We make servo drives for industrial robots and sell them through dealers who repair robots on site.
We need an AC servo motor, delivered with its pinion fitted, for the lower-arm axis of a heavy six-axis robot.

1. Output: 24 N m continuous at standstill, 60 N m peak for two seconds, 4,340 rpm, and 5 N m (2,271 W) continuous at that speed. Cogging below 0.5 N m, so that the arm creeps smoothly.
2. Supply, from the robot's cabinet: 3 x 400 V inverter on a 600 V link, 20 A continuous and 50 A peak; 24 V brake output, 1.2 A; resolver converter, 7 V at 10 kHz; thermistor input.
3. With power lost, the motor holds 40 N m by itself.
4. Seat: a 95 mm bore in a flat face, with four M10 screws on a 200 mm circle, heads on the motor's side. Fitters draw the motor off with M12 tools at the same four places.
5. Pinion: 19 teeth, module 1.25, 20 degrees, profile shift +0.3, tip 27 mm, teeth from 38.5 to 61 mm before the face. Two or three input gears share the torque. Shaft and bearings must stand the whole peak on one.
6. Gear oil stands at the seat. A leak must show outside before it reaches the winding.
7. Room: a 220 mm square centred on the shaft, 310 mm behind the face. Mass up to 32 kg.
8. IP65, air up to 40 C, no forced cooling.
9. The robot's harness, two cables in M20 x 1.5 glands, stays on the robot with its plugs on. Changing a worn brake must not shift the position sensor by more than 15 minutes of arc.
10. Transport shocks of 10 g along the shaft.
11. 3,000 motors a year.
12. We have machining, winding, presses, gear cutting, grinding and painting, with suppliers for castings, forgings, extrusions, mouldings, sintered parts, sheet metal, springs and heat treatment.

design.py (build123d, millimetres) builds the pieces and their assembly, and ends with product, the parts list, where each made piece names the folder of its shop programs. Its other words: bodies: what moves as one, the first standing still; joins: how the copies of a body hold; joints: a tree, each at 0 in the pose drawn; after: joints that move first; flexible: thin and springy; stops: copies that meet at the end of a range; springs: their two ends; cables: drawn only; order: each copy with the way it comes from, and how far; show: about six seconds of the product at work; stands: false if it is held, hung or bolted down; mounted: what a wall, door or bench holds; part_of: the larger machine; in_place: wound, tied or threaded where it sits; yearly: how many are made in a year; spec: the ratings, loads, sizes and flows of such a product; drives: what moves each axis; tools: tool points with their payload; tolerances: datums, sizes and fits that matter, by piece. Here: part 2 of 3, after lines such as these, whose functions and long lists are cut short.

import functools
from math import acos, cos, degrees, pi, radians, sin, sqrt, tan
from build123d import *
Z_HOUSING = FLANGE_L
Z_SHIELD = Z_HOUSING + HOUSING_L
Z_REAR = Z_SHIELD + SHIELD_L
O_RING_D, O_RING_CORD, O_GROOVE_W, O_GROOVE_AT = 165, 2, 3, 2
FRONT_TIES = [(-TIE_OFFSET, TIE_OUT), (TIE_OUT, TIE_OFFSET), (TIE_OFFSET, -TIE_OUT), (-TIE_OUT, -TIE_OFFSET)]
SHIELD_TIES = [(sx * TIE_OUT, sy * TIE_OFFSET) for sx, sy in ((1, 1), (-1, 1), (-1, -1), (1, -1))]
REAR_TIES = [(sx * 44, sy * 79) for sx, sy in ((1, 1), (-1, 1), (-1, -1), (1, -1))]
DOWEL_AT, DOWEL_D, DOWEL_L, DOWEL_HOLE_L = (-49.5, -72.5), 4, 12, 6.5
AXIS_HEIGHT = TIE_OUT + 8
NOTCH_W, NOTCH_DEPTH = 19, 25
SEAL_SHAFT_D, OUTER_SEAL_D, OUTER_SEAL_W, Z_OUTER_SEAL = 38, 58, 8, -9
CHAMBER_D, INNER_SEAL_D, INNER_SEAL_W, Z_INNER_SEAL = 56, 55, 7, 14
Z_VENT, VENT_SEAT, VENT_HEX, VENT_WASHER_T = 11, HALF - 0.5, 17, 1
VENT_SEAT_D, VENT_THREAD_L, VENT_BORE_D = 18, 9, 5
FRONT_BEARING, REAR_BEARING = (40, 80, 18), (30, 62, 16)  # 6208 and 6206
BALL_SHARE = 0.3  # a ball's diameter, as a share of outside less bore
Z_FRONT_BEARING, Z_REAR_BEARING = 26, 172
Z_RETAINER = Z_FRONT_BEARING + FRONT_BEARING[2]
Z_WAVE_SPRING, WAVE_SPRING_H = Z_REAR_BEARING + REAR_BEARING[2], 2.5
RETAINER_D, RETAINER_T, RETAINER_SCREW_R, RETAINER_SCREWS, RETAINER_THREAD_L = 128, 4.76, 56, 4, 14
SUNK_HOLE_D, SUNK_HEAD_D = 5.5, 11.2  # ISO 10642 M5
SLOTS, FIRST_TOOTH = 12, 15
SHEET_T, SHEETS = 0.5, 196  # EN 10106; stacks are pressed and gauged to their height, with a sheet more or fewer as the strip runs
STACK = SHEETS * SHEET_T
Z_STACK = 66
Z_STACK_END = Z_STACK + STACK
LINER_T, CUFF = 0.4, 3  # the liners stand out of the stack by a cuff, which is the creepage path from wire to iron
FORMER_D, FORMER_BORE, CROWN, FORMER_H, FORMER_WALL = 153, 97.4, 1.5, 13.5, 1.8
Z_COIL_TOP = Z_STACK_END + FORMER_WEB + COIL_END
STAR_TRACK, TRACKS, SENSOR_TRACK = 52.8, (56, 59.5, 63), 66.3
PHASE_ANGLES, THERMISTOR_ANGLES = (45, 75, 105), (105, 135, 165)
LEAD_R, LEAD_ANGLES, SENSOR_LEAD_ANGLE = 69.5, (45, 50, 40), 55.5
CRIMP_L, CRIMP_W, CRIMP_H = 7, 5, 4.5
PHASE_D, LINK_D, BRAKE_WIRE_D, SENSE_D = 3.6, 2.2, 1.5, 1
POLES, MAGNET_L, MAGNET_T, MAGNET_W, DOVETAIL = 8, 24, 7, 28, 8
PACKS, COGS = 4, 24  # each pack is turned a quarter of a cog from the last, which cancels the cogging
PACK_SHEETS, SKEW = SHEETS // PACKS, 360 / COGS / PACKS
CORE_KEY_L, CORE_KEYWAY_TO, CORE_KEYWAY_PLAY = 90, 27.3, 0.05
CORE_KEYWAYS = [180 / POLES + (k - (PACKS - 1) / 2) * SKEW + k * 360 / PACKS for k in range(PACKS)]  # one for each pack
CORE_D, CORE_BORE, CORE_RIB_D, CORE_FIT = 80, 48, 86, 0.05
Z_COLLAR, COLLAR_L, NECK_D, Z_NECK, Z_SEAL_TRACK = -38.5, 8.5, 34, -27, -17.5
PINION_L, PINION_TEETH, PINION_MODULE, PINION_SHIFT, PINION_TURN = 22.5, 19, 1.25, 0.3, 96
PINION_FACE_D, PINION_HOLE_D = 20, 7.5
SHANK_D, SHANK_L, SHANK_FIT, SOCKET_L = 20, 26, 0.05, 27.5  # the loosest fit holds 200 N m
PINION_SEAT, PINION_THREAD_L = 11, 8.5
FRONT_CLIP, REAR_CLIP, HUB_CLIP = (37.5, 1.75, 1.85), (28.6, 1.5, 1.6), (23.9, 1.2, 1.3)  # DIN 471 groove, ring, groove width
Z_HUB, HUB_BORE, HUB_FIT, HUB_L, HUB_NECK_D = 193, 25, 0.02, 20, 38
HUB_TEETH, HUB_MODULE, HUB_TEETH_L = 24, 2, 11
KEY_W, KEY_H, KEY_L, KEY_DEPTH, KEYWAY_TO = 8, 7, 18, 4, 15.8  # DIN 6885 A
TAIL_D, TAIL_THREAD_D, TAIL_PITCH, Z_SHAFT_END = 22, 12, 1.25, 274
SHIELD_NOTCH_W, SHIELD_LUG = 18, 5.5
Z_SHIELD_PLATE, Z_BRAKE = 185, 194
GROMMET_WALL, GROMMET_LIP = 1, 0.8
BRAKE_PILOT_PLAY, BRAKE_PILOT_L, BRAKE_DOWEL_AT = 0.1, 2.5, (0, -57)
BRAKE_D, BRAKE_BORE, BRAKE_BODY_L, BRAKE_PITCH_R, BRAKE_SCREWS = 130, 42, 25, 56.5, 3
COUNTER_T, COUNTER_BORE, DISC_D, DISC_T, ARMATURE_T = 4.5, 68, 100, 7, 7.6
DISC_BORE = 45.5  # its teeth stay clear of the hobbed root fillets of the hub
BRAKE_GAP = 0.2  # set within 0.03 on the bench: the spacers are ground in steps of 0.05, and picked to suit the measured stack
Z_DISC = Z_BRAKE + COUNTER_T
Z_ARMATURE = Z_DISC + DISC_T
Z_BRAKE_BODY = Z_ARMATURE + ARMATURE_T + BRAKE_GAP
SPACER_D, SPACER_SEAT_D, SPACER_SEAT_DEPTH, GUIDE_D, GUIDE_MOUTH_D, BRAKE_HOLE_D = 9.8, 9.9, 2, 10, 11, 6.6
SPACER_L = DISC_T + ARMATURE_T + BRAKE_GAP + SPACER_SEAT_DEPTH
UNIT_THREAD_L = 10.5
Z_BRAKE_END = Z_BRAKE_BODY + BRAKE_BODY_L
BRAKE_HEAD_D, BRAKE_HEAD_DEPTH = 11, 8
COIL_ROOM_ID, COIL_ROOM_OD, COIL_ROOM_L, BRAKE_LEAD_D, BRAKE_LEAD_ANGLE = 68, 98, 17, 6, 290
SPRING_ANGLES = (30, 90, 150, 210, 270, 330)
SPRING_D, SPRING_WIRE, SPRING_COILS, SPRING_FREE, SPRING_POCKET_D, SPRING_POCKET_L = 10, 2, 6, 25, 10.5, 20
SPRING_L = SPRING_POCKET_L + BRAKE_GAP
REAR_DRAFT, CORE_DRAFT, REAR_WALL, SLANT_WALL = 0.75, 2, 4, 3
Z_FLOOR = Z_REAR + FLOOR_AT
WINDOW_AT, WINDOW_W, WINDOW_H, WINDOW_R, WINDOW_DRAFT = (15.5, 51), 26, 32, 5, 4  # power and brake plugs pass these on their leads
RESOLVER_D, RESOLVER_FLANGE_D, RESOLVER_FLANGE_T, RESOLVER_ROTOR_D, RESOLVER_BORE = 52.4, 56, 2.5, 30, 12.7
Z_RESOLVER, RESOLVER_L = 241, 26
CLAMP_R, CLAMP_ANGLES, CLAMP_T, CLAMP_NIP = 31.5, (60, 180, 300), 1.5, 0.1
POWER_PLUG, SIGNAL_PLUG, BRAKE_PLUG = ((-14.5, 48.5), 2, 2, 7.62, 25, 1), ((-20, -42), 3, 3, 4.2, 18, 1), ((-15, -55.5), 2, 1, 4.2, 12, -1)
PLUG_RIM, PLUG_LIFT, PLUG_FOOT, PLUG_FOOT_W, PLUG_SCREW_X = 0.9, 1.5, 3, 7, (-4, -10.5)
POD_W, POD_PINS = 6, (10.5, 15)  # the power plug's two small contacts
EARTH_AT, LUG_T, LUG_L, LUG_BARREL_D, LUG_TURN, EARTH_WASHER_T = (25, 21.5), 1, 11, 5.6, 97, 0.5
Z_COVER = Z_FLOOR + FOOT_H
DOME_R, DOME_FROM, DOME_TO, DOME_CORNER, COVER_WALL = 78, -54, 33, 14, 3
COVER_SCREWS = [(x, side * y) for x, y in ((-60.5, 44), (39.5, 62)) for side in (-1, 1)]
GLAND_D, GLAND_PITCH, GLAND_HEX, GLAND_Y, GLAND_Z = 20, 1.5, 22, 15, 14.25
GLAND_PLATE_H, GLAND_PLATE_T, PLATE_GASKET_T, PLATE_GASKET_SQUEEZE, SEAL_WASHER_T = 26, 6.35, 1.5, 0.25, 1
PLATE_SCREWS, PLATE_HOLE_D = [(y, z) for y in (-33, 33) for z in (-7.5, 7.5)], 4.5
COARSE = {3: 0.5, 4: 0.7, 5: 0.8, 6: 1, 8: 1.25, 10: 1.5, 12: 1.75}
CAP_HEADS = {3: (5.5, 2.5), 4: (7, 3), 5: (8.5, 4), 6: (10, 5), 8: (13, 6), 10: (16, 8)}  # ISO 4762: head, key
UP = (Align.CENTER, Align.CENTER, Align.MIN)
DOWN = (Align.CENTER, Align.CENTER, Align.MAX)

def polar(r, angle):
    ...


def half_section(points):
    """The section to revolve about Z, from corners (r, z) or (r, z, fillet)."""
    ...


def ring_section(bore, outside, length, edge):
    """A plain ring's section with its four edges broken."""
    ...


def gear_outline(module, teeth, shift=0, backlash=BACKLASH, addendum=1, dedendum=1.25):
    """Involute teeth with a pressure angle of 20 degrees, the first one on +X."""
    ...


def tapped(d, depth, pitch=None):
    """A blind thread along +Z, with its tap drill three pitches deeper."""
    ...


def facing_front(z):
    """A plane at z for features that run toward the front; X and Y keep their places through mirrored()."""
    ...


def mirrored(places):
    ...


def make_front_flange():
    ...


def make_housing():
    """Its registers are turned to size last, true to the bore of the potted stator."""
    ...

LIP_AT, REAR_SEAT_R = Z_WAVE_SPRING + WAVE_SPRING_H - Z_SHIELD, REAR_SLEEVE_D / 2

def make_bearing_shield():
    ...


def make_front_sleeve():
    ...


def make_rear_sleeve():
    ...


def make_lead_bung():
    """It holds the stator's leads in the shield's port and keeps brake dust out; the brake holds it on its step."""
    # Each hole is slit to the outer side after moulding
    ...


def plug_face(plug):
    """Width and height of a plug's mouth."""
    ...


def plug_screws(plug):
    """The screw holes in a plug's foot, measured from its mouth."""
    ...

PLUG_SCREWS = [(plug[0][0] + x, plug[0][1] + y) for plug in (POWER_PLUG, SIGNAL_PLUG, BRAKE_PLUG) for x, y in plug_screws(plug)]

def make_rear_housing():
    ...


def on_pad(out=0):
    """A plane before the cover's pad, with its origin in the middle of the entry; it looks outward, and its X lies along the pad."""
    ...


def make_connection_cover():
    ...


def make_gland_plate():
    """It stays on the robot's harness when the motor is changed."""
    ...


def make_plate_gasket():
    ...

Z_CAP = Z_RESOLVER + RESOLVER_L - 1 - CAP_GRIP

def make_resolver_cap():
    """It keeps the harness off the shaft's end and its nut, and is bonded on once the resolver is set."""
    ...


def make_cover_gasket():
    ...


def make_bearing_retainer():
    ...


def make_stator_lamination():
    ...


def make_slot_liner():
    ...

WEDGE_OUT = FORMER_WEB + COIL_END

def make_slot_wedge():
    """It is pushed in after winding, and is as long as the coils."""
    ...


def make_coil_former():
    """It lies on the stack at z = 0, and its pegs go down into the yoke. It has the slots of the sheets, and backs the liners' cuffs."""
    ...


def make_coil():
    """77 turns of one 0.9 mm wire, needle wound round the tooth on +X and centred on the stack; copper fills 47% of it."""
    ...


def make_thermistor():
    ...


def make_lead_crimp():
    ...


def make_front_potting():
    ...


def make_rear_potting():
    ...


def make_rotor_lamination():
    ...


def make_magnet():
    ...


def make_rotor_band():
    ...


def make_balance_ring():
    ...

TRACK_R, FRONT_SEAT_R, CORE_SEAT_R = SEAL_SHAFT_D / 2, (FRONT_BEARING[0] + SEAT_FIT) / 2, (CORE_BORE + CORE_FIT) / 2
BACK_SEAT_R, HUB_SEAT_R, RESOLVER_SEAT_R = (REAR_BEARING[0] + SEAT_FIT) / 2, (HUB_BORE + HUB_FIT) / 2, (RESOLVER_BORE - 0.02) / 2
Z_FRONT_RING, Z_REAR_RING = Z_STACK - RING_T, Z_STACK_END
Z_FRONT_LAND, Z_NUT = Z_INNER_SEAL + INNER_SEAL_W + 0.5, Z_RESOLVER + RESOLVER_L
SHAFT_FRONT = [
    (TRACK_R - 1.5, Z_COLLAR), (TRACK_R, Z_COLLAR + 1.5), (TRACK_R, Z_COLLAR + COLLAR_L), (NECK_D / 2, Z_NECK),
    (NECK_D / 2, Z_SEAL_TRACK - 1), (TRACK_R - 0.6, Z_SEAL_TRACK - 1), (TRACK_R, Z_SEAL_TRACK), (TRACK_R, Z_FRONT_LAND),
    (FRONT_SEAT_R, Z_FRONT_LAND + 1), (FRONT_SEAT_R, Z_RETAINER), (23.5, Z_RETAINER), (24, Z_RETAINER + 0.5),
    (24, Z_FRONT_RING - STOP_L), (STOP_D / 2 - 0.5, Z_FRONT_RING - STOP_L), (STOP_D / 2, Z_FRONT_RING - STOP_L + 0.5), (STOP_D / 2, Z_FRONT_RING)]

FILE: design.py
SHAFT_REAR = [
    (TAIL_THREAD_D / 2 - 1, Z_SHAFT_END), (TAIL_THREAD_D / 2, Z_SHAFT_END - 1), (TAIL_THREAD_D / 2, Z_NUT - 3), (RESOLVER_SEAT_R, Z_NUT - 3.5),
    (RESOLVER_SEAT_R, Z_RESOLVER), (TAIL_D / 2 - 0.5, Z_RESOLVER), (TAIL_D / 2, Z_RESOLVER - 0.5), (TAIL_D / 2, Z_HUB + HUB_L + 5),
    (HUB_SEAT_R, Z_HUB + HUB_L + 3), (HUB_SEAT_R, Z_HUB), (BACK_SEAT_R - 0.5, Z_HUB), (BACK_SEAT_R, Z_HUB - 0.5), (BACK_SEAT_R, Z_REAR_BEARING),
    (19, Z_REAR_BEARING), (19, Z_REAR_BEARING - 0.5), (CORE_SEAT_R - 0.5, Z_REAR_BEARING - 0.5), (CORE_SEAT_R, Z_REAR_BEARING - 1.5), (CORE_SEAT_R, Z_FRONT_RING)]
CLIP_GROOVES = [(FRONT_CLIP[0], Z_FRONT_BEARING - FRONT_CLIP[2], FRONT_CLIP[2]), (REAR_CLIP[0], Z_WAVE_SPRING, REAR_CLIP[2]), (HUB_CLIP[0], Z_HUB + HUB_L, HUB_CLIP[2])]
SHAFT_SOCKET = [(SHANK_D / 2 + 0.3, Z_COLLAR), (SHANK_D / 2, Z_COLLAR + 0.6), (SHANK_D / 2, Z_COLLAR + SOCKET_L)]
Z_KEY, Z_CORE_KEY = Z_HUB + HUB_L / 2, Z_STACK + STACK / 2
KEYWAYS = [(HUB_BORE / 2, Z_KEY, KEY_L), (CORE_BORE / 2, Z_CORE_KEY, CORE_KEY_L)]  # seat radius, middle, length


def make_shaft():
    with BuildPart() as shaft:
        revolve(half_section([(0, Z_COLLAR + SOCKET_L), *reversed(SHAFT_SOCKET), *SHAFT_FRONT, *reversed(SHAFT_REAR), (0, Z_SHAFT_END)]), Axis.Z)
        for d, z, width in CLIP_GROOVES:
            revolve(half_section([(d / 2, z), (d / 2 + 2, z), (d / 2 + 2, z + width), (d / 2, z + width)]), Axis.Z, mode=Mode.SUBTRACT)
        with Locations((0, 0, Z_COLLAR + SOCKET_L)):
            add(tapped(4, PINION_THREAD_L), mode=Mode.SUBTRACT)
        for r, z, length in KEYWAYS:
            with BuildSketch(Plane.YZ.offset(r - KEY_DEPTH)):
                with Locations((0, z)):
                    SlotOverall(length, KEY_W, rotation=90)
            extrude(amount=KEY_H, mode=Mode.SUBTRACT)
    return shaft.part


# The pinion's origin lies in the shoulder that meets the shaft.
PINION_TIP_R, SHANK_R = PINION_MODULE * (PINION_TEETH / 2 + 1 + PINION_SHIFT), (SHANK_D + SHANK_FIT) / 2
PINION_HEAD = [(PINION_FACE_D / 2, -PINION_L), (PINION_TIP_R, 1.5 - PINION_L), (PINION_TIP_R, 0)]
PINION_SHANK = [(SHANK_R - 0.5, SHANK_L), (SHANK_R, SHANK_L - 1.5), (SHANK_R, 0)]


def make_pinion():
    with BuildPart() as teeth:
        extrude(gear_outline(PINION_MODULE, PINION_TEETH, PINION_SHIFT, addendum=1.1), -PINION_L)
    with BuildPart() as pinion:
        revolve(half_section([(0, -PINION_L), *PINION_HEAD, (0, 0)]), Axis.Z)
        add(teeth.part, mode=Mode.INTERSECT)
        revolve(half_section([(0, SHANK_L), *PINION_SHANK, (0, 0)]), Axis.Z)
        with Locations(facing_front(-PINION_L)):
            CounterBoreHole(4.5 / 2, PINION_HOLE_D / 2, PINION_SEAT)
    return pinion.part


# ---------------------------------------------------------------- brake

HUB_TIP_R = HUB_MODULE * (HUB_TEETH / 2 + 1)
HUB_OUTSIDE = [(HUB_NECK_D / 2 - 0.5, HUB_L), (HUB_NECK_D / 2, HUB_L - 0.5), (HUB_NECK_D / 2, HUB_TEETH_L), (HUB_TIP_R - 1, HUB_TEETH_L), (HUB_TIP_R, HUB_TEETH_L - 1), (HUB_TIP_R, 0)]
HUB_INSIDE = [(HUB_BORE / 2 + 0.6, 0), (HUB_BORE / 2, 0.6), (HUB_BORE / 2, HUB_L)]
BRAKE_BODY = ring_section(BRAKE_BORE, BRAKE_D, BRAKE_BODY_L, 0.5)
SPACER = [(BRAKE_HOLE_D / 2, 0), (SPACER_D / 2 - 0.3, 0), (SPACER_D / 2, 0.3), (SPACER_D / 2, SPACER_L - 0.3), (SPACER_D / 2 - 0.3, SPACER_L), (BRAKE_HOLE_D / 2, SPACER_L)]
BRAKE_POSTS = [polar(BRAKE_PITCH_R, k * 360 / BRAKE_SCREWS) for k in range(BRAKE_SCREWS)]  # these screws hold the brake on the shield
UNIT_POSTS = [(-x, -y) for x, y in BRAKE_POSTS]  # and these hold it together as a unit
SPACER_PLACES = BRAKE_POSTS + UNIT_POSTS
BRAKE_LEAD_AT = polar((COIL_ROOM_ID + COIL_ROOM_OD) / 4, BRAKE_LEAD_ANGLE)


def make_brake_hub():
    with BuildPart() as teeth:
        extrude(gear_outline(HUB_MODULE, HUB_TEETH, addendum=1.1), HUB_L)
    with BuildPart() as hub:
        revolve(half_section([*HUB_OUTSIDE, *HUB_INSIDE]), Axis.Z)
        add(teeth.part, mode=Mode.INTERSECT)
        Box(KEYWAY_TO, KEY_W, HUB_L, align=(Align.MIN, Align.CENTER, Align.MIN), mode=Mode.SUBTRACT)
    return hub.part


def make_friction_disc():
    with BuildPart() as disc:
        Cylinder(DISC_D / 2, DISC_T, align=UP)
        extrude(gear_outline(HUB_MODULE, HUB_TEETH, backlash=0, addendum=1.15, dedendum=(HUB_TEETH - DISC_BORE / HUB_MODULE) / 2), DISC_T, mode=Mode.SUBTRACT)
        for face in (Plane.XY, facing_front(DISC_T)):  # the linings stand proud of the carrier
            with Locations(face):
                Cylinder(COUNTER_BORE / 2 + 1, 0.5, align=UP, mode=Mode.SUBTRACT)
    return disc.part


def make_counter_plate():
    with BuildPart() as plate:
        Cylinder(BRAKE_D / 2, COUNTER_T, align=UP)
        Hole(COUNTER_BORE / 2)
        with Locations(*BRAKE_POSTS):
            Hole(BRAKE_HOLE_D / 2)
        with Locations(BRAKE_DOWEL_AT):
            Hole(DOWEL_D / 2 + 0.1)
        with Locations(facing_front(0)), Locations(*UNIT_POSTS):
            CounterSinkHole(SUNK_HOLE_D / 2, SUNK_HEAD_D / 2, counter_sink_angle=90)
    return plate.part


def make_armature():
    with BuildPart() as plate:
        Cylinder(BRAKE_D / 2, ARMATURE_T, align=UP)
        Hole(BRAKE_BORE / 2)
        with Locations((0, 0, ARMATURE_T)), Locations(*SPACER_PLACES):
            CounterSinkHole(GUIDE_D / 2, GUIDE_MOUTH_D / 2, counter_sink_angle=90)
    return plate.part


def make_brake_spacer():
    with BuildPart() as spacer:
        revolve(half_section(SPACER), Axis.Z)
    return spacer.part


def make_brake_body():
    with BuildPart() as body:
        revolve(half_section(BRAKE_BODY), Axis.Z)
        with BuildSketch():
            Circle(COIL_ROOM_OD / 2)
            Circle(COIL_ROOM_ID / 2, mode=Mode.SUBTRACT)
        extrude(amount=COIL_ROOM_L, mode=Mode.SUBTRACT)
        with Locations(*[polar(BRAKE_PITCH_R, angle) for angle in SPRING_ANGLES]):
            Cylinder(SPRING_POCKET_D / 2, SPRING_POCKET_L, align=UP, mode=Mode.SUBTRACT)
        with Locations(*SPACER_PLACES):
            Cylinder(SPACER_SEAT_D / 2, SPACER_SEAT_DEPTH, align=UP, mode=Mode.SUBTRACT)
        with Locations((0, 0, SPACER_SEAT_DEPTH)), Locations(*UNIT_POSTS):
            add(tapped(5, UNIT_THREAD_L), mode=Mode.SUBTRACT)
        with Locations((0, 0, BRAKE_BODY_L)):
            with Locations(*BRAKE_POSTS):
                CounterBoreHole(BRAKE_HOLE_D / 2, BRAKE_HEAD_D / 2, BRAKE_HEAD_DEPTH)
            with Locations(BRAKE_LEAD_AT):
                Hole(BRAKE_LEAD_D / 2)
    return body.part


def make_brake_coil():
    with BuildPart() as coil:
        revolve(half_section(ring_section(COIL_ROOM_ID + 0.2, COIL_ROOM_OD - 0.2, COIL_ROOM_L - 1, 0.8)), Axis.Z)
    return coil.part


def make_brake_spring():
    with BuildPart() as spring:
        Cylinder(SPRING_D / 2, SPRING_L, align=UP)
        Hole(SPRING_D / 2 - SPRING_WIRE)
    return spring.part


# ---------------------------------------------------------------- bought parts


def make_cap_screw(d, length):
    head, key = CAP_HEADS[d]
    with BuildPart() as screw:
        revolve(half_section([(0, -length), (0.44 * d, -length), (d / 2, 0.06 * d - length), (d / 2, 0), (head / 2, 0), (head / 2, d, d / 10), (0, d)]), Axis.Z)
        with BuildSketch(Plane.XY.offset(d)):
            RegularPolygon(key / 2, 6, major_radius=False, rotation=30)
        extrude(amount=-0.55 * d, mode=Mode.SUBTRACT)
    return screw.part


def make_sunk_screw(length):
    with BuildPart() as screw:
        revolve(half_section([(0, -length), (2, -length), (2.5, 0.5 - length), (2.5, -3.1), (SUNK_HEAD_D / 2, 0), (0, 0)]), Axis.Z)
        with BuildSketch():
            RegularPolygon(3 / 2, 6, major_radius=False)
        extrude(amount=-2.2, mode=Mode.SUBTRACT)
    return screw.part


def make_pin(d, length):
    with BuildPart() as pin:
        Cylinder(d / 2, length, align=UP)
        chamfer(pin.edges().filter_by(GeomType.CIRCLE), d / 10)
    return pin.part


def make_key(length):
    with BuildPart() as key:
        with BuildSketch(Plane.YZ):
            SlotOverall(length, KEY_W, rotation=90)
        extrude(amount=KEY_H)
    return key.part


def make_resolver_nut():
    with BuildPart() as nut:
        with BuildSketch():
            RegularPolygon(18 / 2, 6, major_radius=False)
        extrude(amount=6)
        revolve(half_section([(6, 0), (9, 0), (10.5, 1.2), (10.5, 4.8), (9, 6), (6, 6)]), Axis.Z, mode=Mode.INTERSECT)
    return nut.part


def make_inner_ring(bore, outside, width):
    with BuildPart() as ring:
        revolve(half_section(ring_section(bore, bore + 0.32 * (outside - bore), width, 1)), Axis.Z)
        with Locations((0, 0, width / 2)):  # raceway
            Torus((bore + outside) / 4, BALL_SHARE * (outside - bore) / 2 + 0.05, mode=Mode.SUBTRACT)
    return ring.part


def make_outer_ring(bore, outside, width):
    """The outer ring with its two shields and its balls."""
    gap, land, r = bore / 2 + 0.16 * (outside - bore) + 0.05, outside / 2 - 0.14 * (outside - bore), outside / 2
    side = [(gap, 0.6), (land, 0.6), (land, 0), (r - 1, 0), (r, 1)]
    with BuildPart() as ring:
        revolve(half_section([*side, *[(r, width - z) for r, z in reversed(side)]]), Axis.Z)
        with Locations((0, 0, width / 2)):  # the balls, as the ring that they sweep
            Torus((bore + outside) / 4, BALL_SHARE * (outside - bore) / 2)
    return ring.part


def make_circlip(groove, thickness, band):
    """DIN 471: a tapered ring with two eyes."""
    r = groove / 2
    with BuildPart() as clip:
        with BuildSketch():
            with Locations((-band / 4, 0)):
                Circle(r + 0.75 * band)
            with Locations((r + 2.9, 3.6), (r + 2.9, -3.6)):
                Circle(2.8)
                Circle(1.1, mode=Mode.SUBTRACT)
            Circle(r, mode=Mode.SUBTRACT)
            Rectangle(2 * r, 2.4, align=(Align.MIN, Align.CENTER), mode=Mode.SUBTRACT)
        extrude(amount=thickness)
    return clip.part


def make_wave_spring():
    """Four waves of 0.5 strip, as fitted; 4.5 high when free."""
    t, waves = 0.5, 4
    swing = (WAVE_SPRING_H - t) / 2
    with BuildPart() as spring:
        for start in (0, 180):
            for angle in range(start, start + 181, 9):
                z = WAVE_SPRING_H / 2 + swing * cos(radians(waves * angle))
                with BuildSketch(Plane((*polar(28.75, angle), z), x_dir=(*polar(1, angle), 0), z_dir=(*polar(1, angle + 90), 0))):
                    Rectangle(3.5, t)
            loft(ruled=True)
    return spring.part


def seal_face(r):
    """A shaft seal's flat side at z = 0, from the shaft outward, as (r, z)."""
    return [(TRACK_R + 0.3, 0.6), (TRACK_R + 1.5, 0), (r - 3.6, 0), (r - 3.2, 0.7), (r - 2, 0.7), (r - 1.6, 0), (r - 0.4, 0), (r, 0.6)]


def make_outer_seal():
    """Its sprung lip faces the gear oil, behind a guard ring at z = 0 that stands clear of the shaft."""
    r, shaft, width = OUTER_SEAL_D / 2, TRACK_R, OUTER_SEAL_W
    back = [(r, width - 0.6), (r - 0.4, width), (shaft + 1.5, width), (shaft + 0.3, width - 0.6)]
    lip = [(shaft + 0.8, width - 2), (shaft - 0.15, 3.2), (shaft + 1, 2.2), (shaft + 3.2, 2.2)]
    oil_room = [(shaft + 3.2, width - 2), (r - 2, width - 2), (r - 2, 1.5), (shaft + 0.3, 1.5)]
    with BuildPart() as seal:
        revolve(half_section([*seal_face(r), *back, *lip, *oil_room]), Axis.Z)
    return seal.part


def make_lip_seal(outside, width):
    """A rubber-covered case with a sprung lip; the closed side lies at z = 0."""
    r, shaft = outside / 2, SEAL_SHAFT_D / 2
    back = [(r, width), (r - 2, width), (r - 2, 2.4), (shaft + 3.2, 2.4), (shaft + 3.2, width - 1), (shaft + 1, width - 1), (shaft - 0.15, width - 2.2), (shaft + 0.8, 2.4)]
    with BuildPart() as seal:
        revolve(half_section([*seal_face(r), *back]), Axis.Z)
    return seal.part


def make_o_ring():
    with BuildPart() as ring:
        Torus((O_RING_D + O_RING_CORD) / 2, O_RING_CORD / 2)
    return ring.part


FILTER_D, FILTER_AT, VENT_H = 10, 3.5, 6.5


def make_vent():
    with BuildPart() as vent:
        with BuildSketch():
            RegularPolygon(VENT_HEX / 2, 6, major_radius=False)
        extrude(amount=VENT_H)
        revolve(half_section([(0, 0), (9, 0), (10, 0.6), (10, 3.5), (8.5, 4.4), (7.2, 4.4), (7.2, VENT_H, 1), (0, VENT_H)]), Axis.Z, mode=Mode.INTERSECT)
        revolve(half_section([(0, 0), (5, 0), (5, -7.4), (4.4, -8), (0, -8)]), Axis.Z)
        with Locations((0, 0, VENT_H)):
            CounterBoreHole(VENT_BORE_D / 2, FILTER_D / 2, VENT_H - FILTER_AT)
    return vent.part


def make_vent_filter():
    with BuildPart() as disc:
        Cylinder(FILTER_D / 2, 2, align=UP)
    return disc.part


def make_washer(bore, outside, thickness):
    with BuildPart() as washer:
        Cylinder(outside / 2, thickness, align=UP)
        Hole(bore / 2)
    return washer.part


def make_resolver_stator():
    """Size 21, with a servo flange for three clamps."""
    r, rim, seat, bore = RESOLVER_D / 2, RESOLVER_FLANGE_D / 2, Z_FLOOR - Z_RESOLVER, RESOLVER_ROTOR_D / 2 + 0.4
    with BuildPart() as stator:
        revolve(half_section([(bore, 1), (r - 1, 1), (r, 2), (r, seat), (rim, seat), (rim, seat + RESOLVER_FLANGE_T), (r - 1, seat + RESOLVER_FLANGE_T),
                              (r - 1, RESOLVER_L - 1, 1.5), (bore, RESOLVER_L - 1)]), Axis.Z)
    return stator.part


def make_resolver_rotor():
    with BuildPart() as rotor:
        revolve(half_section(ring_section(RESOLVER_BORE, RESOLVER_ROTOR_D, RESOLVER_L, 0.5)), Axis.Z)
    return rotor.part


def make_resolver_clamp():
    """Its foot is shorter than the resolver's flange is thick, so that the lip takes the screw's force."""
    foot, top = CLAMP_R - RESOLVER_FLANGE_D / 2 - 0.3, RESOLVER_FLANGE_T + CLAMP_T
    with BuildPart() as clamp:
        revolve(half_section([(1.6, CLAMP_NIP), (foot, CLAMP_NIP), (foot, RESOLVER_FLANGE_T), (5.2, RESOLVER_FLANGE_T), (5.2, top), (1.6, top)]), Axis.Z)
    return clamp.part


def plug_pins(plug):
    """Places (y, z) of a plug's contacts, the upper row first, and the power plug's small ones last."""
    _, columns, rows, pitch, *_ = plug
    width, height = plug_face(plug)
    pins = [((k - (columns - 1) / 2) * pitch, PLUG_LIFT + height / 2 - (row - (rows - 1) / 2) * pitch) for row in range(rows) for k in range(columns)]
    return pins + [((width + POD_W - PLUG_RIM) / 2, z) for z in POD_PINS if plug is POWER_PLUG]

def make_plug(plug):
    """A keyed plug with a screw foot. Its mouth lies at x = 0, and its leads come in from +X."""
    *_, pitch, length, side = plug
    width, height = plug_face(plug)
    top, behind = PLUG_LIFT + height, (Align.MIN, Align.CENTER, Align.MIN)
    pod_y, pod_z, pod_h = (width + POD_W - PLUG_RIM) / 2, sum(POD_PINS) / 2, POD_PINS[1] - POD_PINS[0] + POD_W
    with BuildPart() as body:
        with Locations((0, 0, PLUG_LIFT)):
            Box(length, width, height, align=behind)
        Box(6, width, PLUG_LIFT, align=behind)
        with Locations((PLUG_SCREW_X[-1] - PLUG_FOOT_W / 2, side * (width + PLUG_FOOT_W) / 2)):
            Box(6 - PLUG_SCREW_X[-1] + PLUG_FOOT_W / 2, PLUG_FOOT_W, PLUG_FOOT, align=behind)
        with Locations((1, 0, top)):
            Box(4, 4, 1.5, align=behind)  # catch for the harness half's latch
        if plug is POWER_PLUG:
            with Locations((0, pod_y, pod_z - pod_h / 2)):
                Box(length, POD_W + PLUG_RIM, pod_h, align=behind)
        with BuildSketch(Plane.YZ):
            with Locations((0, top - height / 2)):
                RectangleRounded(width - 2 * PLUG_RIM, height - 2 * PLUG_RIM, 1)
            if plug is POWER_PLUG:
                with Locations((pod_y, pod_z)):
                    RectangleRounded(POD_W - PLUG_RIM, pod_h - 2 * PLUG_RIM, 1)
            with Locations((pitch / 2 * (plug is SIGNAL_PLUG), top - PLUG_RIM)):
                Rectangle(1, 2, mode=Mode.SUBTRACT)  # key
            for y, z in plug_pins(plug):
                with Locations((y, z)):
                    Circle(pitch / 5 if y < width / 2 else 0.6, mode=Mode.SUBTRACT)
        extrude(amount=0.45 * length, mode=Mode.SUBTRACT)
        with Locations(*plug_screws(plug)):
            Hole(3.4 / 2)
    return body.part


def make_earth_lug():
    with BuildPart() as lug:
        with BuildSketch():
            Circle(4)
            Rectangle(LUG_L, 4, align=(Align.MIN, Align.CENTER))
            Circle(4.3 / 2, mode=Mode.SUBTRACT)
        extrude(amount=LUG_T)
        with BuildSketch(Plane.YZ.offset(5)):
            with Locations((0, LUG_BARREL_D / 2 + 0.1)):
                Circle(LUG_BARREL_D / 2)
        extrude(amount=LUG_L - 5)
    return lug.part


def make_window_grommet():
    """It lines a window in the rear housing's floor, which ends at z = 0."""
    t = GROMMET_WALL
    with BuildPart() as grommet:
        for z, height, inset, mode in ((0, t, -GROMMET_LIP, Mode.ADD), (-REAR_WALL, REAR_WALL, 0.3, Mode.ADD), (-REAR_WALL - t, t, 0.3 - GROMMET_LIP, Mode.ADD),
                                       (-REAR_WALL - t, REAR_WALL + 2 * t, 0.3 + t, Mode.SUBTRACT)):
            with BuildSketch(Plane.XY.offset(z)):
                RectangleRounded(WINDOW_W - 2 * inset, WINDOW_H - 2 * inset, WINDOW_R - inset)
            extrude(amount=height, mode=mode)
    return grommet.part


def make_gland():
    """M20 x 1.5 with its blanking bung; the thread points to -z."""
    with BuildPart() as gland:
        revolve(half_section([(0, -6), (GLAND_D / 2 - 0.8, -6), (GLAND_D / 2, -5.2), (GLAND_D / 2, 16), (GLAND_HEX / 2 - 0.3, 16), (GLAND_HEX / 2 - 0.3, 22, 3), (0, 22)]), Axis.Z)
        for z, height in ((0, 4), (8, 8)):
            with BuildSketch(Plane.XY.offset(z)):
                RegularPolygon(GLAND_HEX / 2, 6, major_radius=False)
            extrude(amount=height)
        with Locations((0, 0, -6)):
            Cylinder(6.5, 18, align=UP, mode=Mode.SUBTRACT)
        with Locations((0, 0, 22)):
            Cylinder(6.5, 2, align=DOWN, mode=Mode.SUBTRACT)
    return gland.part


# ---------------------------------------------------------------- assembly

MOTOR = Plane((0, 0, AXIS_HEIGHT), x_dir=(-1, 0, 0), z_dir=(0, 1, 0))


def at(z, place=(0, 0), turn=0, flip=False):
    """A place at station z, turned about the shaft's direction; flipped pieces look toward the front."""
    return MOTOR.location * Pos(*place, z) * Rot(0, 0, turn) * Rot(180 * flip, 0, 0)


TOOTH_ANGLES = [FIRST_TOOTH + k * 360 / SLOTS for k in range(SLOTS)]
RETAINER_POSTS = [polar(RETAINER_SCREW_R, k * 360 / RETAINER_SCREWS) for k in range(RETAINER_SCREWS)]
SPRING_PLACES = [polar(BRAKE_PITCH_R, angle) for angle in SPRING_ANGLES]
O_RING_MID = O_GROOVE_AT + O_GROOVE_W / 2
PACK_L = STACK / PACKS
Z_MAGNETS = Z_STACK + (PACK_L - MAGNET_L) / 2


def on_vent(height):
    return MOTOR.location * Pos(0, VENT_SEAT + height, Z_VENT) * Rot(-90, 0, 0) * Rot(0, 0, 90)


def on_cover(out, place=(0, 0)):
    """A place before the cover's pad."""
    return at(Z_COVER) * on_pad(out).location * Pos(*place)


PLATE_INNER = PLATE_GASKET_T - PLATE_GASKET_SQUEEZE
PLATE_OUTER = PLATE_INNER + GLAND_PLATE_T

if __name__ == "__main__":
    stator_sheet, rotor_sheet, magnet = make_stator_lamination(), make_rotor_lamination(), make_magnet()
    former, liner, wedge, coil, thermistor = make_coil_former(), make_slot_liner(), make_slot_wedge(), make_coil(), make_thermistor()
    balance_ring, spacer, spring, clamp = make_balance_ring(), make_brake_spacer(), make_brake_spring(), make_resolver_clamp()
    o_ring, dowel, gland, retainer_screw = make_o_ring(), make_pin(DOWEL_D, DOWEL_L), make_gland(), make_sunk_screw(16)
    flange_screw, shield_screw, rear_screw = make_cap_screw(10, 30), make_cap_screw(10, 25), make_cap_screw(8, 55)
    brake_screw, cover_screw, clamp_screw, plug_screw = make_cap_screw(6, 45), make_cap_screw(5, 12), make_cap_screw(3, 10), make_cap_screw(3, 8)
    unit_screw, plate_screw, seal_washer = make_sunk_screw(30), make_cap_screw(4, 16), make_washer(4.2, 7.9, SEAL_WASHER_T)
    crimp, window_grommet = make_lead_crimp(), make_window_grommet()
    assembly = Compound(children=[
        at(0) * make_front_flange(),  # Front flange-1
        at(Z_HOUSING) * make_housing(),  # Housing-1
        at(Z_SHIELD) * make_bearing_shield(),  # Bearing shield-1
        at(Z_REAR) * make_rear_housing(),  # Rear housing-1
        at(Z_FLOOR) * make_cover_gasket(),  # Cover gasket-1
        at(Z_COVER) * make_connection_cover(),  # Connection cover-1
        *[at(NOTCH_DEPTH, place, flip=True) * flange_screw for place in FRONT_TIES],  # Flange screw
        *[at(Z_SHIELD + SHIELD_LUG, place) * shield_screw for place in SHIELD_TIES],  # Shield screw
        *[at(Z_FLOOR, place) * rear_screw for place in REAR_TIES],  # Rear screw
        *[at(Z_COVER + COVER_WALL, place) * cover_screw for place in COVER_SCREWS],  # Cover screw
        *[at(z - DOWEL_L / 2, DOWEL_AT) * dowel for z in (Z_HOUSING, Z_SHIELD, Z_REAR)],  # Dowel
        at(Z_SHIELD_PLATE + 0.5, BRAKE_DOWEL_AT) * dowel,  # Dowel-4
        *[at(z) * o_ring for z in (Z_HOUSING + O_RING_MID, Z_SHIELD - O_RING_MID, Z_REAR + O_RING_MID)],  # O-ring
        at(Z_OUTER_SEAL) * make_outer_seal(),  # Outer seal-1
        at(Z_INNER_SEAL + INNER_SEAL_W, flip=True) * make_lip_seal(INNER_SEAL_D, INNER_SEAL_W),  # Inner seal-1
        on_vent(0) * make_washer(10.2, 16, VENT_WASHER_T),  # Vent washer-1
        on_vent(VENT_WASHER_T) * make_vent(),  # Vent-1
        on_vent(VENT_WASHER_T + FILTER_AT) * make_vent_filter(),  # Vent filter-1
        at(Z_FRONT_BEARING) * make_front_sleeve(),  # Front sleeve-1
        at(Z_SHIELD + LIP_AT, flip=True) * make_rear_sleeve(),  # Rear sleeve-1
        at(Z_FRONT_BEARING) * make_outer_ring(*FRONT_BEARING),  # Front outer ring-1
        at(Z_FRONT_BEARING) * make_inner_ring(*FRONT_BEARING),  # Front inner ring-1
        at(Z_REAR_BEARING) * make_outer_ring(*REAR_BEARING),  # Rear outer ring-1
        at(Z_REAR_BEARING) * make_inner_ring(*REAR_BEARING),  # Rear inner ring-1
        at(Z_RETAINER) * make_bearing_retainer(),  # Bearing retainer-1
        *[at(Z_RETAINER + RETAINER_T, place) * retainer_screw for place in RETAINER_POSTS],  # Retainer screw
        at(Z_WAVE_SPRING) * make_wave_spring(),  # Wave spring-1
        *[at(Z_STACK + k * SHEET_T, turn=FIRST_TOOTH) * stator_sheet for k in range(SHEETS)],  # Stator lamination
        *[at(z, turn=FIRST_TOOTH, flip=z == Z_STACK) * former for z in (Z_STACK, Z_STACK_END)],  # Coil former
        *[at(Z_STACK - CUFF, turn=angle) * liner for angle in TOOTH_ANGLES],  # Slot liner
        *[at(Z_STACK - WEDGE_OUT, turn=angle) * wedge for angle in TOOTH_ANGLES],  # Slot wedge
        *[at(Z_STACK + STACK / 2, turn=angle) * coil for angle in TOOTH_ANGLES],  # Coil
        *[at(Z_COIL_TOP, polar(SENSOR_TRACK, angle), angle) * thermistor for angle in THERMISTOR_ANGLES],  # Thermistor
        *[at(Z_STACK_END + FORMER_H, polar(LEAD_R, angle), angle) * crimp for angle in LEAD_ANGLES],  # Lead crimp
        at(Z_STACK, turn=FIRST_TOOTH, flip=True) * make_front_potting(),  # Front potting-1
        at(Z_STACK_END, turn=FIRST_TOOTH) * make_rear_potting(),  # Rear potting-1
        at(0) * make_shaft(),  # Shaft-1
        at(Z_COLLAR, turn=PINION_TURN) * make_pinion(),  # Pinion-1
        at(Z_COLLAR - PINION_L + PINION_SEAT, flip=True) * make_cap_screw(4, 45),  # Pinion screw-1
        *[at(z) * balance_ring for z in (Z_FRONT_RING, Z_REAR_RING)],  # Balance ring
        at(Z_CORE_KEY, (CORE_BORE / 2 - KEY_DEPTH, 0)) * make_key(CORE_KEY_L),  # Core key-1
        *[at(Z_STACK + k * SHEET_T, turn=-CORE_KEYWAYS[k // PACK_SHEETS]) * rotor_sheet for k in range(SHEETS)],  # Rotor lamination
        *[at(Z_MAGNETS + k * PACK_L, turn=pole * 360 / POLES - CORE_KEYWAYS[k]) * magnet for k in range(PACKS) for pole in range(POLES)],  # Magnet
        at(Z_STACK) * make_rotor_band(),  # Rotor band-1
        at(Z_FRONT_BEARING - FRONT_CLIP[1]) * make_circlip(*FRONT_CLIP[:2], 4.4),  # Front circlip-1
        at(Z_WAVE_SPRING) * make_circlip(*REAR_CLIP[:2], 3.5),  # Rear circlip-1
        at(Z_KEY, (HUB_BORE / 2 - KEY_DEPTH, 0)) * make_key(KEY_L),  # Hub key-1
        at(Z_HUB) * make_brake_hub(),  # Brake hub-1
        at(Z_HUB + HUB_L) * make_circlip(*HUB_CLIP[:2], 3),  # Hub circlip-1
        at(Z_DISC) * make_friction_disc(),  # Friction disc-1
        at(Z_BRAKE) * make_counter_plate(),  # Counter plate-1
        at(Z_ARMATURE) * make_armature(),  # Armature-1
        at(Z_BRAKE_BODY) * make_brake_body(),  # Brake body-1
        at(Z_BRAKE_BODY + 1) * make_brake_coil(),  # Brake coil-1
        *[at(Z_DISC, place) * spacer for place in SPACER_PLACES],  # Brake spacer
        *[at(Z_BRAKE, place, flip=True) * unit_screw for place in UNIT_POSTS],  # Brake unit screw
        *[at(Z_BRAKE_BODY - BRAKE_GAP, place) * spring for place in SPRING_PLACES],  # Brake spring
        *[at(Z_BRAKE_END - BRAKE_HEAD_DEPTH, place) * brake_screw for place in BRAKE_POSTS],  # Brake screw
        at(Z_RESOLVER) * make_resolver_stator(),  # Resolver stator-1
        at(Z_RESOLVER) * make_resolver_rotor(),  # Resolver rotor-1
        at(Z_NUT) * make_resolver_nut(),  # Resolver nut-1
        *[at(Z_FLOOR, polar(CLAMP_R, angle)) * clamp for angle in CLAMP_ANGLES],  # Resolver clamp
        *[at(Z_FLOOR + RESOLVER_FLANGE_T + CLAMP_T, polar(CLAMP_R, angle)) * clamp_screw for angle in CLAMP_ANGLES],  # Clamp screw
        at(Z_CAP) * make_resolver_cap(),  # Resolver cap-1
        at(Z_FLOOR, POWER_PLUG[0]) * make_plug(POWER_PLUG),  # Power plug-1
        at(Z_FLOOR, SIGNAL_PLUG[0]) * make_plug(SIGNAL_PLUG),  # Signal plug-1
        at(Z_FLOOR, BRAKE_PLUG[0]) * make_plug(BRAKE_PLUG),  # Brake plug-1
        *[at(Z_FLOOR + PLUG_FOOT, place) * plug_screw for place in PLUG_SCREWS],  # Plug screw
        at(Z_FLOOR, EARTH_AT, LUG_TURN) * make_earth_lug(),  # Earth lug-1
        at(Z_FLOOR + LUG_T, EARTH_AT) * make_washer(4.3, 9, EARTH_WASHER_T),  # Earth washer-1
        at(Z_FLOOR + LUG_T + EARTH_WASHER_T, EARTH_AT) * make_cap_screw(4, 10),  # Earth screw-1
        at(Z_SHIELD_PLATE) * make_lead_bung(),  # Lead bung-1
        *[at(Z_FLOOR, place) * window_grommet for place in (WINDOW_AT, *mirrored([WINDOW_AT]))],  # Window grommet
        on_cover(0) * make_plate_gasket(),  # Plate gasket-1
        on_cover(PLATE_INNER) * make_gland_plate(),  # Gland plate-1
        *[on_cover(PLATE_OUTER, (y, 0)) * gland for y in (GLAND_Y, -GLAND_Y)],  # Gland
        *[on_cover(PLATE_OUTER, place) * seal_washer for place in PLATE_SCREWS],  # Seal washer
        *[on_cover(PLATE_OUTER + SEAL_WASHER_T, place) * plate_screw for place in PLATE_SCREWS],  # Plate screw
    ])


# ---------------------------------------------------------------- wiring
#
# Supplies, all in the robot's cabinet. Its stop button cuts the inverter and the brake output, and the springs close the brake.
#   Inverter on a 600 V link: 3 x 400 V, 20 A continuous, 50 A peak for two seconds. Power plug U, V, W, 57 A each; three leads of 6 mm2;
#     three crimps; three rings of 2.5 mm2 that each feed four coils in parallel; star ring. It trips on overcurrent and on the thermistors.
#   Earth: power plug, 6 mm2, lug on the rear housing. The floor under lug and cover feet, the pad's threads and all register faces are left unpainted.
#   Temperature input: 2.5 V, 2 mA. The power plug's two small contacts, two leads of 0.25 mm2, three double-insulated PTC thermistors in series.
#   Brake output: 24 V DC, 1.2 A. Brake plug, two leads of 0.5 mm2, brake coil.
#   Resolver input: 7 V at 10 kHz, 50 mA. Signal plug, one row each for excitation, sine and cosine: both leads of the pair, and its screen,
#     which is earthed at the converter only.
# Stator, brake and resolver each come to the line with their plug on. The plugs pass the shield's port and the rear housing's windows, and the
# rear housing and the brake pass over the resolver's rotor: the brake is changed without drawing a contact or losing the resolver's setting.

REARWARD, INTO_PLUG = (0, 0, 1), (-1, 0, 0)


def world(x, y, z):
    return [round(v, 3) for v in MOTOR.from_local_coords((x, y, z))]


def cable(d, finish, points):
    """Points are (x, y, station, heading)."""
    heading = lambda way: [round(v, 3) for v in Vector(-way[0], way[2], way[1]).normalized()]
    return {"d": d, "finish": finish, "through": [["frame", world(x, y, z), heading(way)] for x, y, z, way in points]}


def on_track(r, angle, z, way=1):
    """A point that heads round the shaft."""
    return (*polar(r, angle), z, (*polar(way, angle + 90), 0))


def outward(r, angle, z, way=1):
    """A point that heads away from the shaft."""
    return (*polar(r, angle), z, (*polar(way, angle), 0))


def over_coils(r, start, end, finish):
    """A sleeved link that lies round the rear end turns, from coil to coil."""
    steps = max(2, round((end - start) / 14))
    return cable(LINK_D, finish, [on_track(r, start + (end - start) * k / steps, Z_LINK + 0.3 * (0 < k < steps)) for k in range(steps + 1)])


def contact(plug, pin):
    (x, y), *_, length, _ = plug
    across, z = plug_pins(plug)[pin]
    return (x + length, y + across, Z_FLOOR + z, INTO_PLUG)


def through_port(r, angle):
    return [(*polar(r, angle), z, REARWARD) for z in (Z_SHIELD_PLATE, Z_BRAKE + BRAKE_PILOT_L)]


def phase_lead(angle, pin):
    """From its crimp through the port, beside the brake, over the brake's back and up through the window to its contact."""
    end, bend, low = contact(POWER_PLUG, pin), 3.2 * PHASE_D, Z_BRAKE_END + PHASE_D / 2 + 0.4
    y = polar(LEAD_R, angle)[1]
    x, rise = sqrt((BRAKE_D / 2 + 9) ** 2 - y**2), min(end[2] - low, 2 * bend)
    run = sqrt(rise * (4 * bend - rise))
    return [(*polar(LEAD_R, angle), Z_STACK_END + FORMER_H + CRIMP_H, REARWARD), *through_port(LEAD_R, angle), (x, y, low - bend, REARWARD), (x - bend, y, low, INTO_PLUG),
            (end[0] + run, y, low, INTO_PLUG), (end[0] + run / 2, y, (low + end[2]) / 2, (rise / 2 - bend, (end[1] - y) / 3, run / 2)), end]


PHASE_COLOURS, Z_LINK, Z_CRIMP = ("red plastic", "white plastic", "black plastic"), Z_COIL_TOP + LINK_D / 2, Z_STACK_END + FORMER_H + CRIMP_H / 2
CRIMP_INNER = LEAD_R - CRIMP_L / 2
# The coils' ends are fused to the rings where the links meet
cables = [over_coils(STAR_TRACK, angle + 2, angle + 360 / SLOTS - 2, "grey plastic") for angle in TOOTH_ANGLES[:-1]]
tails = [  # from the end of each ring to its crimp
    [outward(TRACKS[0], PHASE_ANGLES[0], Z_LINK), outward(CRIMP_INNER, LEAD_ANGLES[0], Z_CRIMP)],
    [on_track(TRACKS[1], PHASE_ANGLES[1] - 2, Z_LINK, -1), on_track(TRACKS[1] - 0.5, LEAD_ANGLES[1] + 7, Z_CRIMP - 0.5, -1), outward(CRIMP_INNER, LEAD_ANGLES[1], Z_CRIMP)],
    [on_track(TRACKS[2], PHASE_ANGLES[2] - 88, Z_LINK), on_track(CRIMP_INNER + 1.5, LEAD_ANGLES[2] - degrees(CRIMP_W / 2 / LEAD_R), Z_CRIMP)]]
for first, track, tail, lead_angle, pin, colour in zip((PHASE_ANGLES[0] + 90, *PHASE_ANGLES[1:]), TRACKS, tails, LEAD_ANGLES, (1, 3, 0), PHASE_COLOURS):
    cables += [over_coils(track, first + 90 * k + 2, first + 90 * k + 88, colour) for k in range(3)]
    cables += [cable(LINK_D, colour, tail), cable(PHASE_D, colour, phase_lead(lead_angle, pin))]
lug_end = Vector(EARTH_AT) + Vector(polar(LUG_L, LUG_TURN))
cables.append(cable(PHASE_D, "green plastic", [(lug_end.X, lug_end.Y, Z_FLOOR + LUG_BARREL_D / 2 + 0.1, (*polar(1, LUG_TURN), 0.25)), contact(POWER_PLUG, 2)]))
BEAD_HALF, Z_BEAD = degrees(4 / SENSOR_TRACK), Z_COIL_TOP + 1.2
for a, b in zip(THERMISTOR_ANGLES, THERMISTOR_ANGLES[1:]):
    cables.append(cable(SENSE_D, "orange plastic", [on_track(SENSOR_TRACK, a + BEAD_HALF, Z_BEAD), on_track(SENSOR_TRACK, b - BEAD_HALF, Z_BEAD)]))
first, last = THERMISTOR_ANGLES[0], THERMISTOR_ANGLES[-1]
near = [on_track(SENSOR_TRACK, first - BEAD_HALF, Z_BEAD, -1), on_track(SENSOR_TRACK, first - 24, Z_BEAD + 1, -1)]
far = [on_track(SENSOR_TRACK, last + BEAD_HALF, Z_BEAD), outward(SENSOR_TRACK + 3.6, last + BEAD_HALF + 3.2, Z_BEAD + 1),
       *[on_track(SENSOR_TRACK + 7.2, angle, Z_BEAD + 1.5, -1) for angle in (last + BEAD_HALF, *range(last - 18, first - 30, -18))]]
for k, start in enumerate((near, far)):
    r, end = LEAD_R + 1.1 * (k - 0.5), contact(POWER_PLUG, 4 + k)
    cables.append(cable(SENSE_D, "orange plastic", [*start, on_track(r, SENSOR_LEAD_ANGLE + 4.5, Z_BEAD + 1.8, -1), *through_port(r, SENSOR_LEAD_ANGLE),
                                                    (*polar(r, 69), Z_BRAKE_END - 6, REARWARD), (22 + 2 * k, 62.5, Z_FLOOR, REARWARD), end]))
for k, colour in enumerate(("brown plastic", "blue plastic")):
    x, y, end = BRAKE_LEAD_AT[0] + 2 * k - 1, BRAKE_LEAD_AT[1], contact(BRAKE_PLUG, 1 - k)
    cables.append(cable(BRAKE_WIRE_D, colour, [(x, y, Z_BRAKE_BODY + COIL_ROOM_L, REARWARD), (x, y, Z_BRAKE_END, REARWARD), (x - 1, (y + end[1]) / 2 - 2, Z_FLOOR - 2, (-0.3, -1, 0.9)), end]))
for row, pair in enumerate((("red plastic", "white plastic"), ("yellow plastic", "blue plastic"), ("orange plastic", "black plastic"))):
    for k, colour in enumerate((*pair, "tin")):  # the third is the drain wire of the pair's screen
        end = contact(SIGNAL_PLUG, 3 * row + k)
        start = outward(RESOLVER_D / 2 - 1, 283 - 4 * k, Z_CAP - 1.5 - 2.5 * row)
        cables.append(cable(SENSE_D, colour, [start, (7.5 - 2.2 * k, -33, (start[2] + end[2]) / 2, (0, -1, (end[2] - start[2]) / 10)), end]))


# ---------------------------------------------------------------- product


def copies(name, count):
    return [f"{name}-{k}" for k in range(1, count + 1)]


def from_rear(names, travel):
    return {"put": names, "from": [0, 1, 0], "travel": travel}


def from_front(names, travel):
    return {"put": names, "from": [0, -1, 0], "travel": travel}


def thread(d, start, end, pitch=None, male=False):
    return {"male": male, "d": d, "pitch": pitch or COARSE[d], "from": list(start), "to": list(end)}


SPIGOT_LANDS = (O_GROOVE_AT / 2, O_GROOVE_AT + O_GROOVE_W + 0.5)  # either side of the O-ring's groove


def fits(*rounds):
    """Each round face as its diameter, its band and the heights at which it is gauged."""
    return {"features": [{"at": [d / 2, 0, z], "size": size} for d, size, *heights in rounds for z in heights]}


PAINT = "#e3e5d5 paint"
STATOR_SHEETS, ROTOR_SHEETS = copies("Stator lamination", SHEETS), copies("Rotor lamination", SHEETS)
MAGNETS, COILS, LINERS, WEDGES = copies("Magnet", POLES * PACKS), copies("Coil", SLOTS), copies("Slot liner", SLOTS), copies("Slot wedge", SLOTS)
ROTOR_PACKS = [ROTOR_SHEETS[k * PACK_SHEETS:(k + 1) * PACK_SHEETS] for k in range(PACKS)]
PLUGS = ["Power plug-1", "Signal plug-1", "Brake plug-1"]
coil_at = lambda angle: COILS[TOOTH_ANGLES.index(angle)]
sheet_under = lambda k: ROTOR_SHEETS[int((k // POLES + 0.5) * PACK_SHEETS)]
FRONT_BEARING_NAME, REAR_BEARING_NAME = "ball bearing 6208-2Z C3, 40 x 80 x 18", "ball bearing 6206-2Z C3, 30 x 62 x 16"
RESOLVER_NAME, VENT_NAME = "brushless resolver, size 21, 7 V 10 kHz", "breather plug M10x1 with sintered filter"

product = {
    "name": "AC servo motor with pinion",
    "yearly": 3000,
    "part_of": "six-axis industrial robot",
    "stands": False,
    "mounted": ["Front flange-1"],
    "pieces": {
        "Front flange": {"folder": "front_flange", "material": "aluminium A356", "finish": "aluminium"},
        "Housing": {"folder": "housing", "material": "aluminium 6063-T6", "finish": PAINT},
        "Bearing shield": {"folder": "bearing_shield", "material": "aluminium A356", "finish": PAINT},
        "Rear housing": {"folder": "rear_housing", "material": "aluminium A380", "finish": PAINT},
        "Connection cover": {"folder": "connection_cover", "material": "aluminium A380", "finish": PAINT},
        "Cover gasket": {"folder": "cover_gasket", "material": "foam", "finish": "black rubber"},  # closed-cell silicone sponge
        "Gland plate": {"folder": "gland_plate", "material": "aluminium 5052-H32", "finish": "aluminium"},
        "Plate gasket": {"folder": "plate_gasket", "material": "silicone", "finish": "black rubber"},
        "Lead bung": {"folder": "lead_bung", "material": "silicone", "finish": "black rubber"},
        "Resolver cap": {"folder": "resolver_cap", "material": "PBT-GF30 V0", "finish": "black plastic"},
        "Front sleeve": {"folder": "front_sleeve", "material": "steel C45", "finish": "steel"},
        "Rear sleeve": {"folder": "rear_sleeve", "material": "steel C45", "finish": "steel"},
        "Bearing retainer": {"folder": "bearing_retainer", "material": "structural steel S355", "finish": "zinc steel"},
        "Stator lamination": {"folder": "stator_lamination", "material": "electrical steel M400-50A", "finish": "steel"},
        "Coil former": {"folder": "coil_former", "material": "PPS-GF40", "finish": "#d9c98a plastic"},
        "Shaft": {"folder": "shaft", "material": "alloy steel 42CrMo4", "finish": "steel"},
        "Pinion": {"folder": "pinion", "material": "case-hardening steel 16MnCr5", "finish": "steel"},
        "Rotor lamination": {"folder": "rotor_lamination", "material": "electrical steel M400-50A", "finish": "steel"},
        "Balance ring": {"folder": "balance_ring", "material": "stainless steel 303", "finish": "stainless steel"},
        "Brake hub": {"folder": "brake_hub", "material": "case-hardening steel 16MnCr5", "finish": "steel"},
        "Counter plate": {"folder": "counter_plate", "material": "mild steel S235", "finish": "steel"},
        "Armature": {"folder": "armature", "material": "mild steel S235", "finish": "steel"},
        "Brake spacer": {"folder": "brake_spacer", "material": "stainless steel 303", "finish": "stainless steel"},
        "Brake body": {"folder": "brake_body", "material": "mild steel S235", "finish": "zinc steel"},
        "Brake spring": {"folder": "brake_spring", "material": "spring steel", "finish": "blackened steel"},
        "Coil": {"bought": "enamelled copper wire 0.9 mm, grade 2, class H, 77 turns", "material": "copper", "finish": "copper", "grams": 118},
        "Slot liner": {"bought": "aramid slot liner 0.4 mm, class H", "material": "aramid paper", "finish": "#efe6c8 plastic", "grams": 2.6},
        "Slot wedge": {"bought": "folded aramid T wedge with phase separator, class H", "material": "aramid paper", "finish": "#efe6c8 plastic", "grams": 2.4},
        "Front potting": {"bought": "two-part epoxy potting resin, class H", "material": "epoxy", "finish": "#a8741e plastic", "grams": 330},
        "Rear potting": {"bought": "two-part epoxy potting resin for end turns, class H", "material": "epoxy", "finish": "#a8741e plastic", "grams": 420},
        "Thermistor": {"bought": "PTC thermistor 150 C, DIN 44082, double insulated", "finish": "orange plastic", "grams": 0.3},
        "Lead crimp": {"bought": "insulated flag splice for 6 mm2", "material": "copper", "finish": "yellow plastic", "grams": 1},
        "Magnet": {"bought": "arc magnet NdFeB N38UH, nickel plated, 28 x 7 x 24", "material": "NdFeB", "finish": "nickel", "grams": 34.3},
        # The cord is flexible only while it is wound; the resin cures it hard
        "Rotor band": {"bought": "aramid cord 0.5 mm, wound wet with epoxy resin", "material": "aramid cord", "finish": "#c9b04a plastic", "grams": 20, "flexible": True},
        "Friction disc": {"bought": "brake rotor 100 x 7 with bonded and ground linings, spline 24 x 2, bore 45.5", "material": "friction lining", "finish": "#4a4038 plastic", "grams": 95},
        "Brake coil": {"bought": "potted brake coil 24 V DC 29 W", "material": "copper", "finish": "copper", "grams": 350},
        "Front outer ring": {"bought": FRONT_BEARING_NAME, "finish": "steel", "grams": 250},
        "Front inner ring": {"bought": FRONT_BEARING_NAME, "finish": "steel", "grams": 120},
        "Rear outer ring": {"bought": REAR_BEARING_NAME, "finish": "steel", "grams": 135},
        "Rear inner ring": {"bought": REAR_BEARING_NAME, "finish": "steel", "grams": 65},
        "Wave spring": {"bought": "wave spring washer 54 x 61 x 0.5 for bearing preload, 4.5 free", "material": "spring steel", "finish": "blackened steel", "grams": 2.5, "flexible": True},
        "Front circlip": {"bought": "circlip DIN 471 40x1.75", "material": "spring steel", "finish": "blackened steel", "grams": 6, "flexible": True},
        "Rear circlip": {"bought": "circlip DIN 471 30x1.5", "material": "spring steel", "finish": "blackened steel", "grams": 3.3, "flexible": True},
        "Hub circlip": {"bought": "circlip DIN 471 25x1.2", "material": "spring steel", "finish": "blackened steel", "grams": 1.9, "flexible": True},
        "Hub key": {"bought": "parallel key DIN 6885 A 8x7x18", "material": "steel C45", "finish": "steel", "grams": 7},
        "Core key": {"bought": "parallel key DIN 6885 A 8x7x90", "material": "steel C45", "finish": "steel", "grams": 39},
        "Outer seal": {"bought": "radial shaft seal 38 x 58 x 8 FKM with a guard ring on its oil side", "material": "rubber FKM", "finish": "#35201c rubber", "grams": 18},
        "Inner seal": {"bought": "radial shaft seal 38 x 55 x 7 FKM", "material": "rubber FKM", "finish": "#35201c rubber", "grams": 14},
        "O-ring": {"bought": "ORING 165x2", "material": "rubber FKM"},
        "Vent": {"bought": VENT_NAME, "material": "brass", "finish": PAINT, "grams": 13, "threads": [thread(10, (0, 0, 0), (0, 0, -8), 1, male=True)]},
        "Vent filter": {"bought": VENT_NAME, "material": "sintered stainless steel", "finish": "#8d8d84 paint", "grams": 1},
        "Vent washer": {"bought": "sealing washer DIN 7603 A 10 x 16 x 1", "material": "aluminium", "finish": PAINT, "grams": 0.3},
        "Resolver stator": {"bought": RESOLVER_NAME, "finish": "stainless steel", "grams": 175},
        "Resolver rotor": {"bought": RESOLVER_NAME, "finish": "steel", "grams": 90},
        "Resolver clamp": {"bought": "synchro mounting clamp M3", "material": "stainless steel 303", "finish": "stainless steel", "grams": 1.4},
        "Resolver nut": {"bought": "ISO4035 M12x1.25"},
        "Power plug": {"bought": "keyed hybrid connector, 4 poles 630 V 57 A and 2 signal poles, 125 C, with screw foot", "finish": "white plastic", "grams": 22},
        "Signal plug": {"bought": "keyed signal connector, 9 poles, 125 C, with screw foot", "finish": "black plastic", "grams": 7},
        "Brake plug": {"bought": "keyed connector, 2 poles 60 V 5 A, 125 C, with screw foot", "finish": "black plastic", "grams": 2},

        "Earth lug": {"bought": "ring terminal M4 for 6 mm2, DIN 46234", "material": "copper", "finish": "tin", "grams": 1.6},
        "Gland": {"bought": "cable gland M20x1.5 with sealing ring and blanking bung, IP68", "material": "brass", "finish": "nickel", "grams": 32,
                  "threads": [thread(GLAND_D, (0, 0, 0), (0, 0, -6), GLAND_PITCH, male=True)]},
        "Seal washer": {"bought": "sealing washer DIN 7603 A 4 x 8 x 1", "material": "aluminium", "finish": "aluminium", "grams": 0.1},
        "Window grommet": {"bought": "oblong grommet 26 x 32 for a wall of 4", "material": "silicone", "finish": "black rubber", "grams": 1},
        "Earth washer": {"bought": "DIN137 M4"},
        "Dowel": {"bought": "ISO2338 4x12"},
        # All screws but those of cover, gland plate and earth are set with medium thread locker
        "Flange screw": {"bought": "ISO4762 M10x30", "finish": "#c9cbb6 paint", "inside": "blackened steel"},
        "Shield screw": {"bought": "ISO4762 M10x25", "finish": PAINT},
        "Rear screw": {"bought": "ISO4762 M8x55"},
        "Cover screw": {"bought": "ISO4762 M5x12"},
        "Brake screw": {"bought": "ISO4762 M6x45"},
        "Brake unit screw": {"bought": "ISO10642 M5x30"},
        "Plate screw": {"bought": "ISO4762 M4x16"},
        "Retainer screw": {"bought": "ISO10642 M5x16"},
        "Pinion screw": {"bought": "ISO4762 M4x45", "finish": "blackened steel"},
        "Clamp screw": {"bought": "ISO4762 M3x10"},
        "Plug screw": {"bought": "ISO4762 M3x8"},
        "Earth screw": {"bought": "ISO4762 M4x10"},
    },
    "bodies": {
        "frame": ["Front flange-1"],
        # The friction disc floats 0.1 along its spline when the brake lifts
        "rotor": ["Shaft-1", "Pinion-1", "Pinion screw-1", *copies("Balance ring", 2), *ROTOR_SHEETS, *MAGNETS, "Rotor band-1", "Front inner ring-1", "Rear inner ring-1",
                  "Front circlip-1", "Rear circlip-1", "Core key-1", "Hub key-1", "Brake hub-1", "Hub circlip-1", "Friction disc-1", "Resolver rotor-1", "Resolver nut-1"],
        "armature": ["Armature-1"],
    },
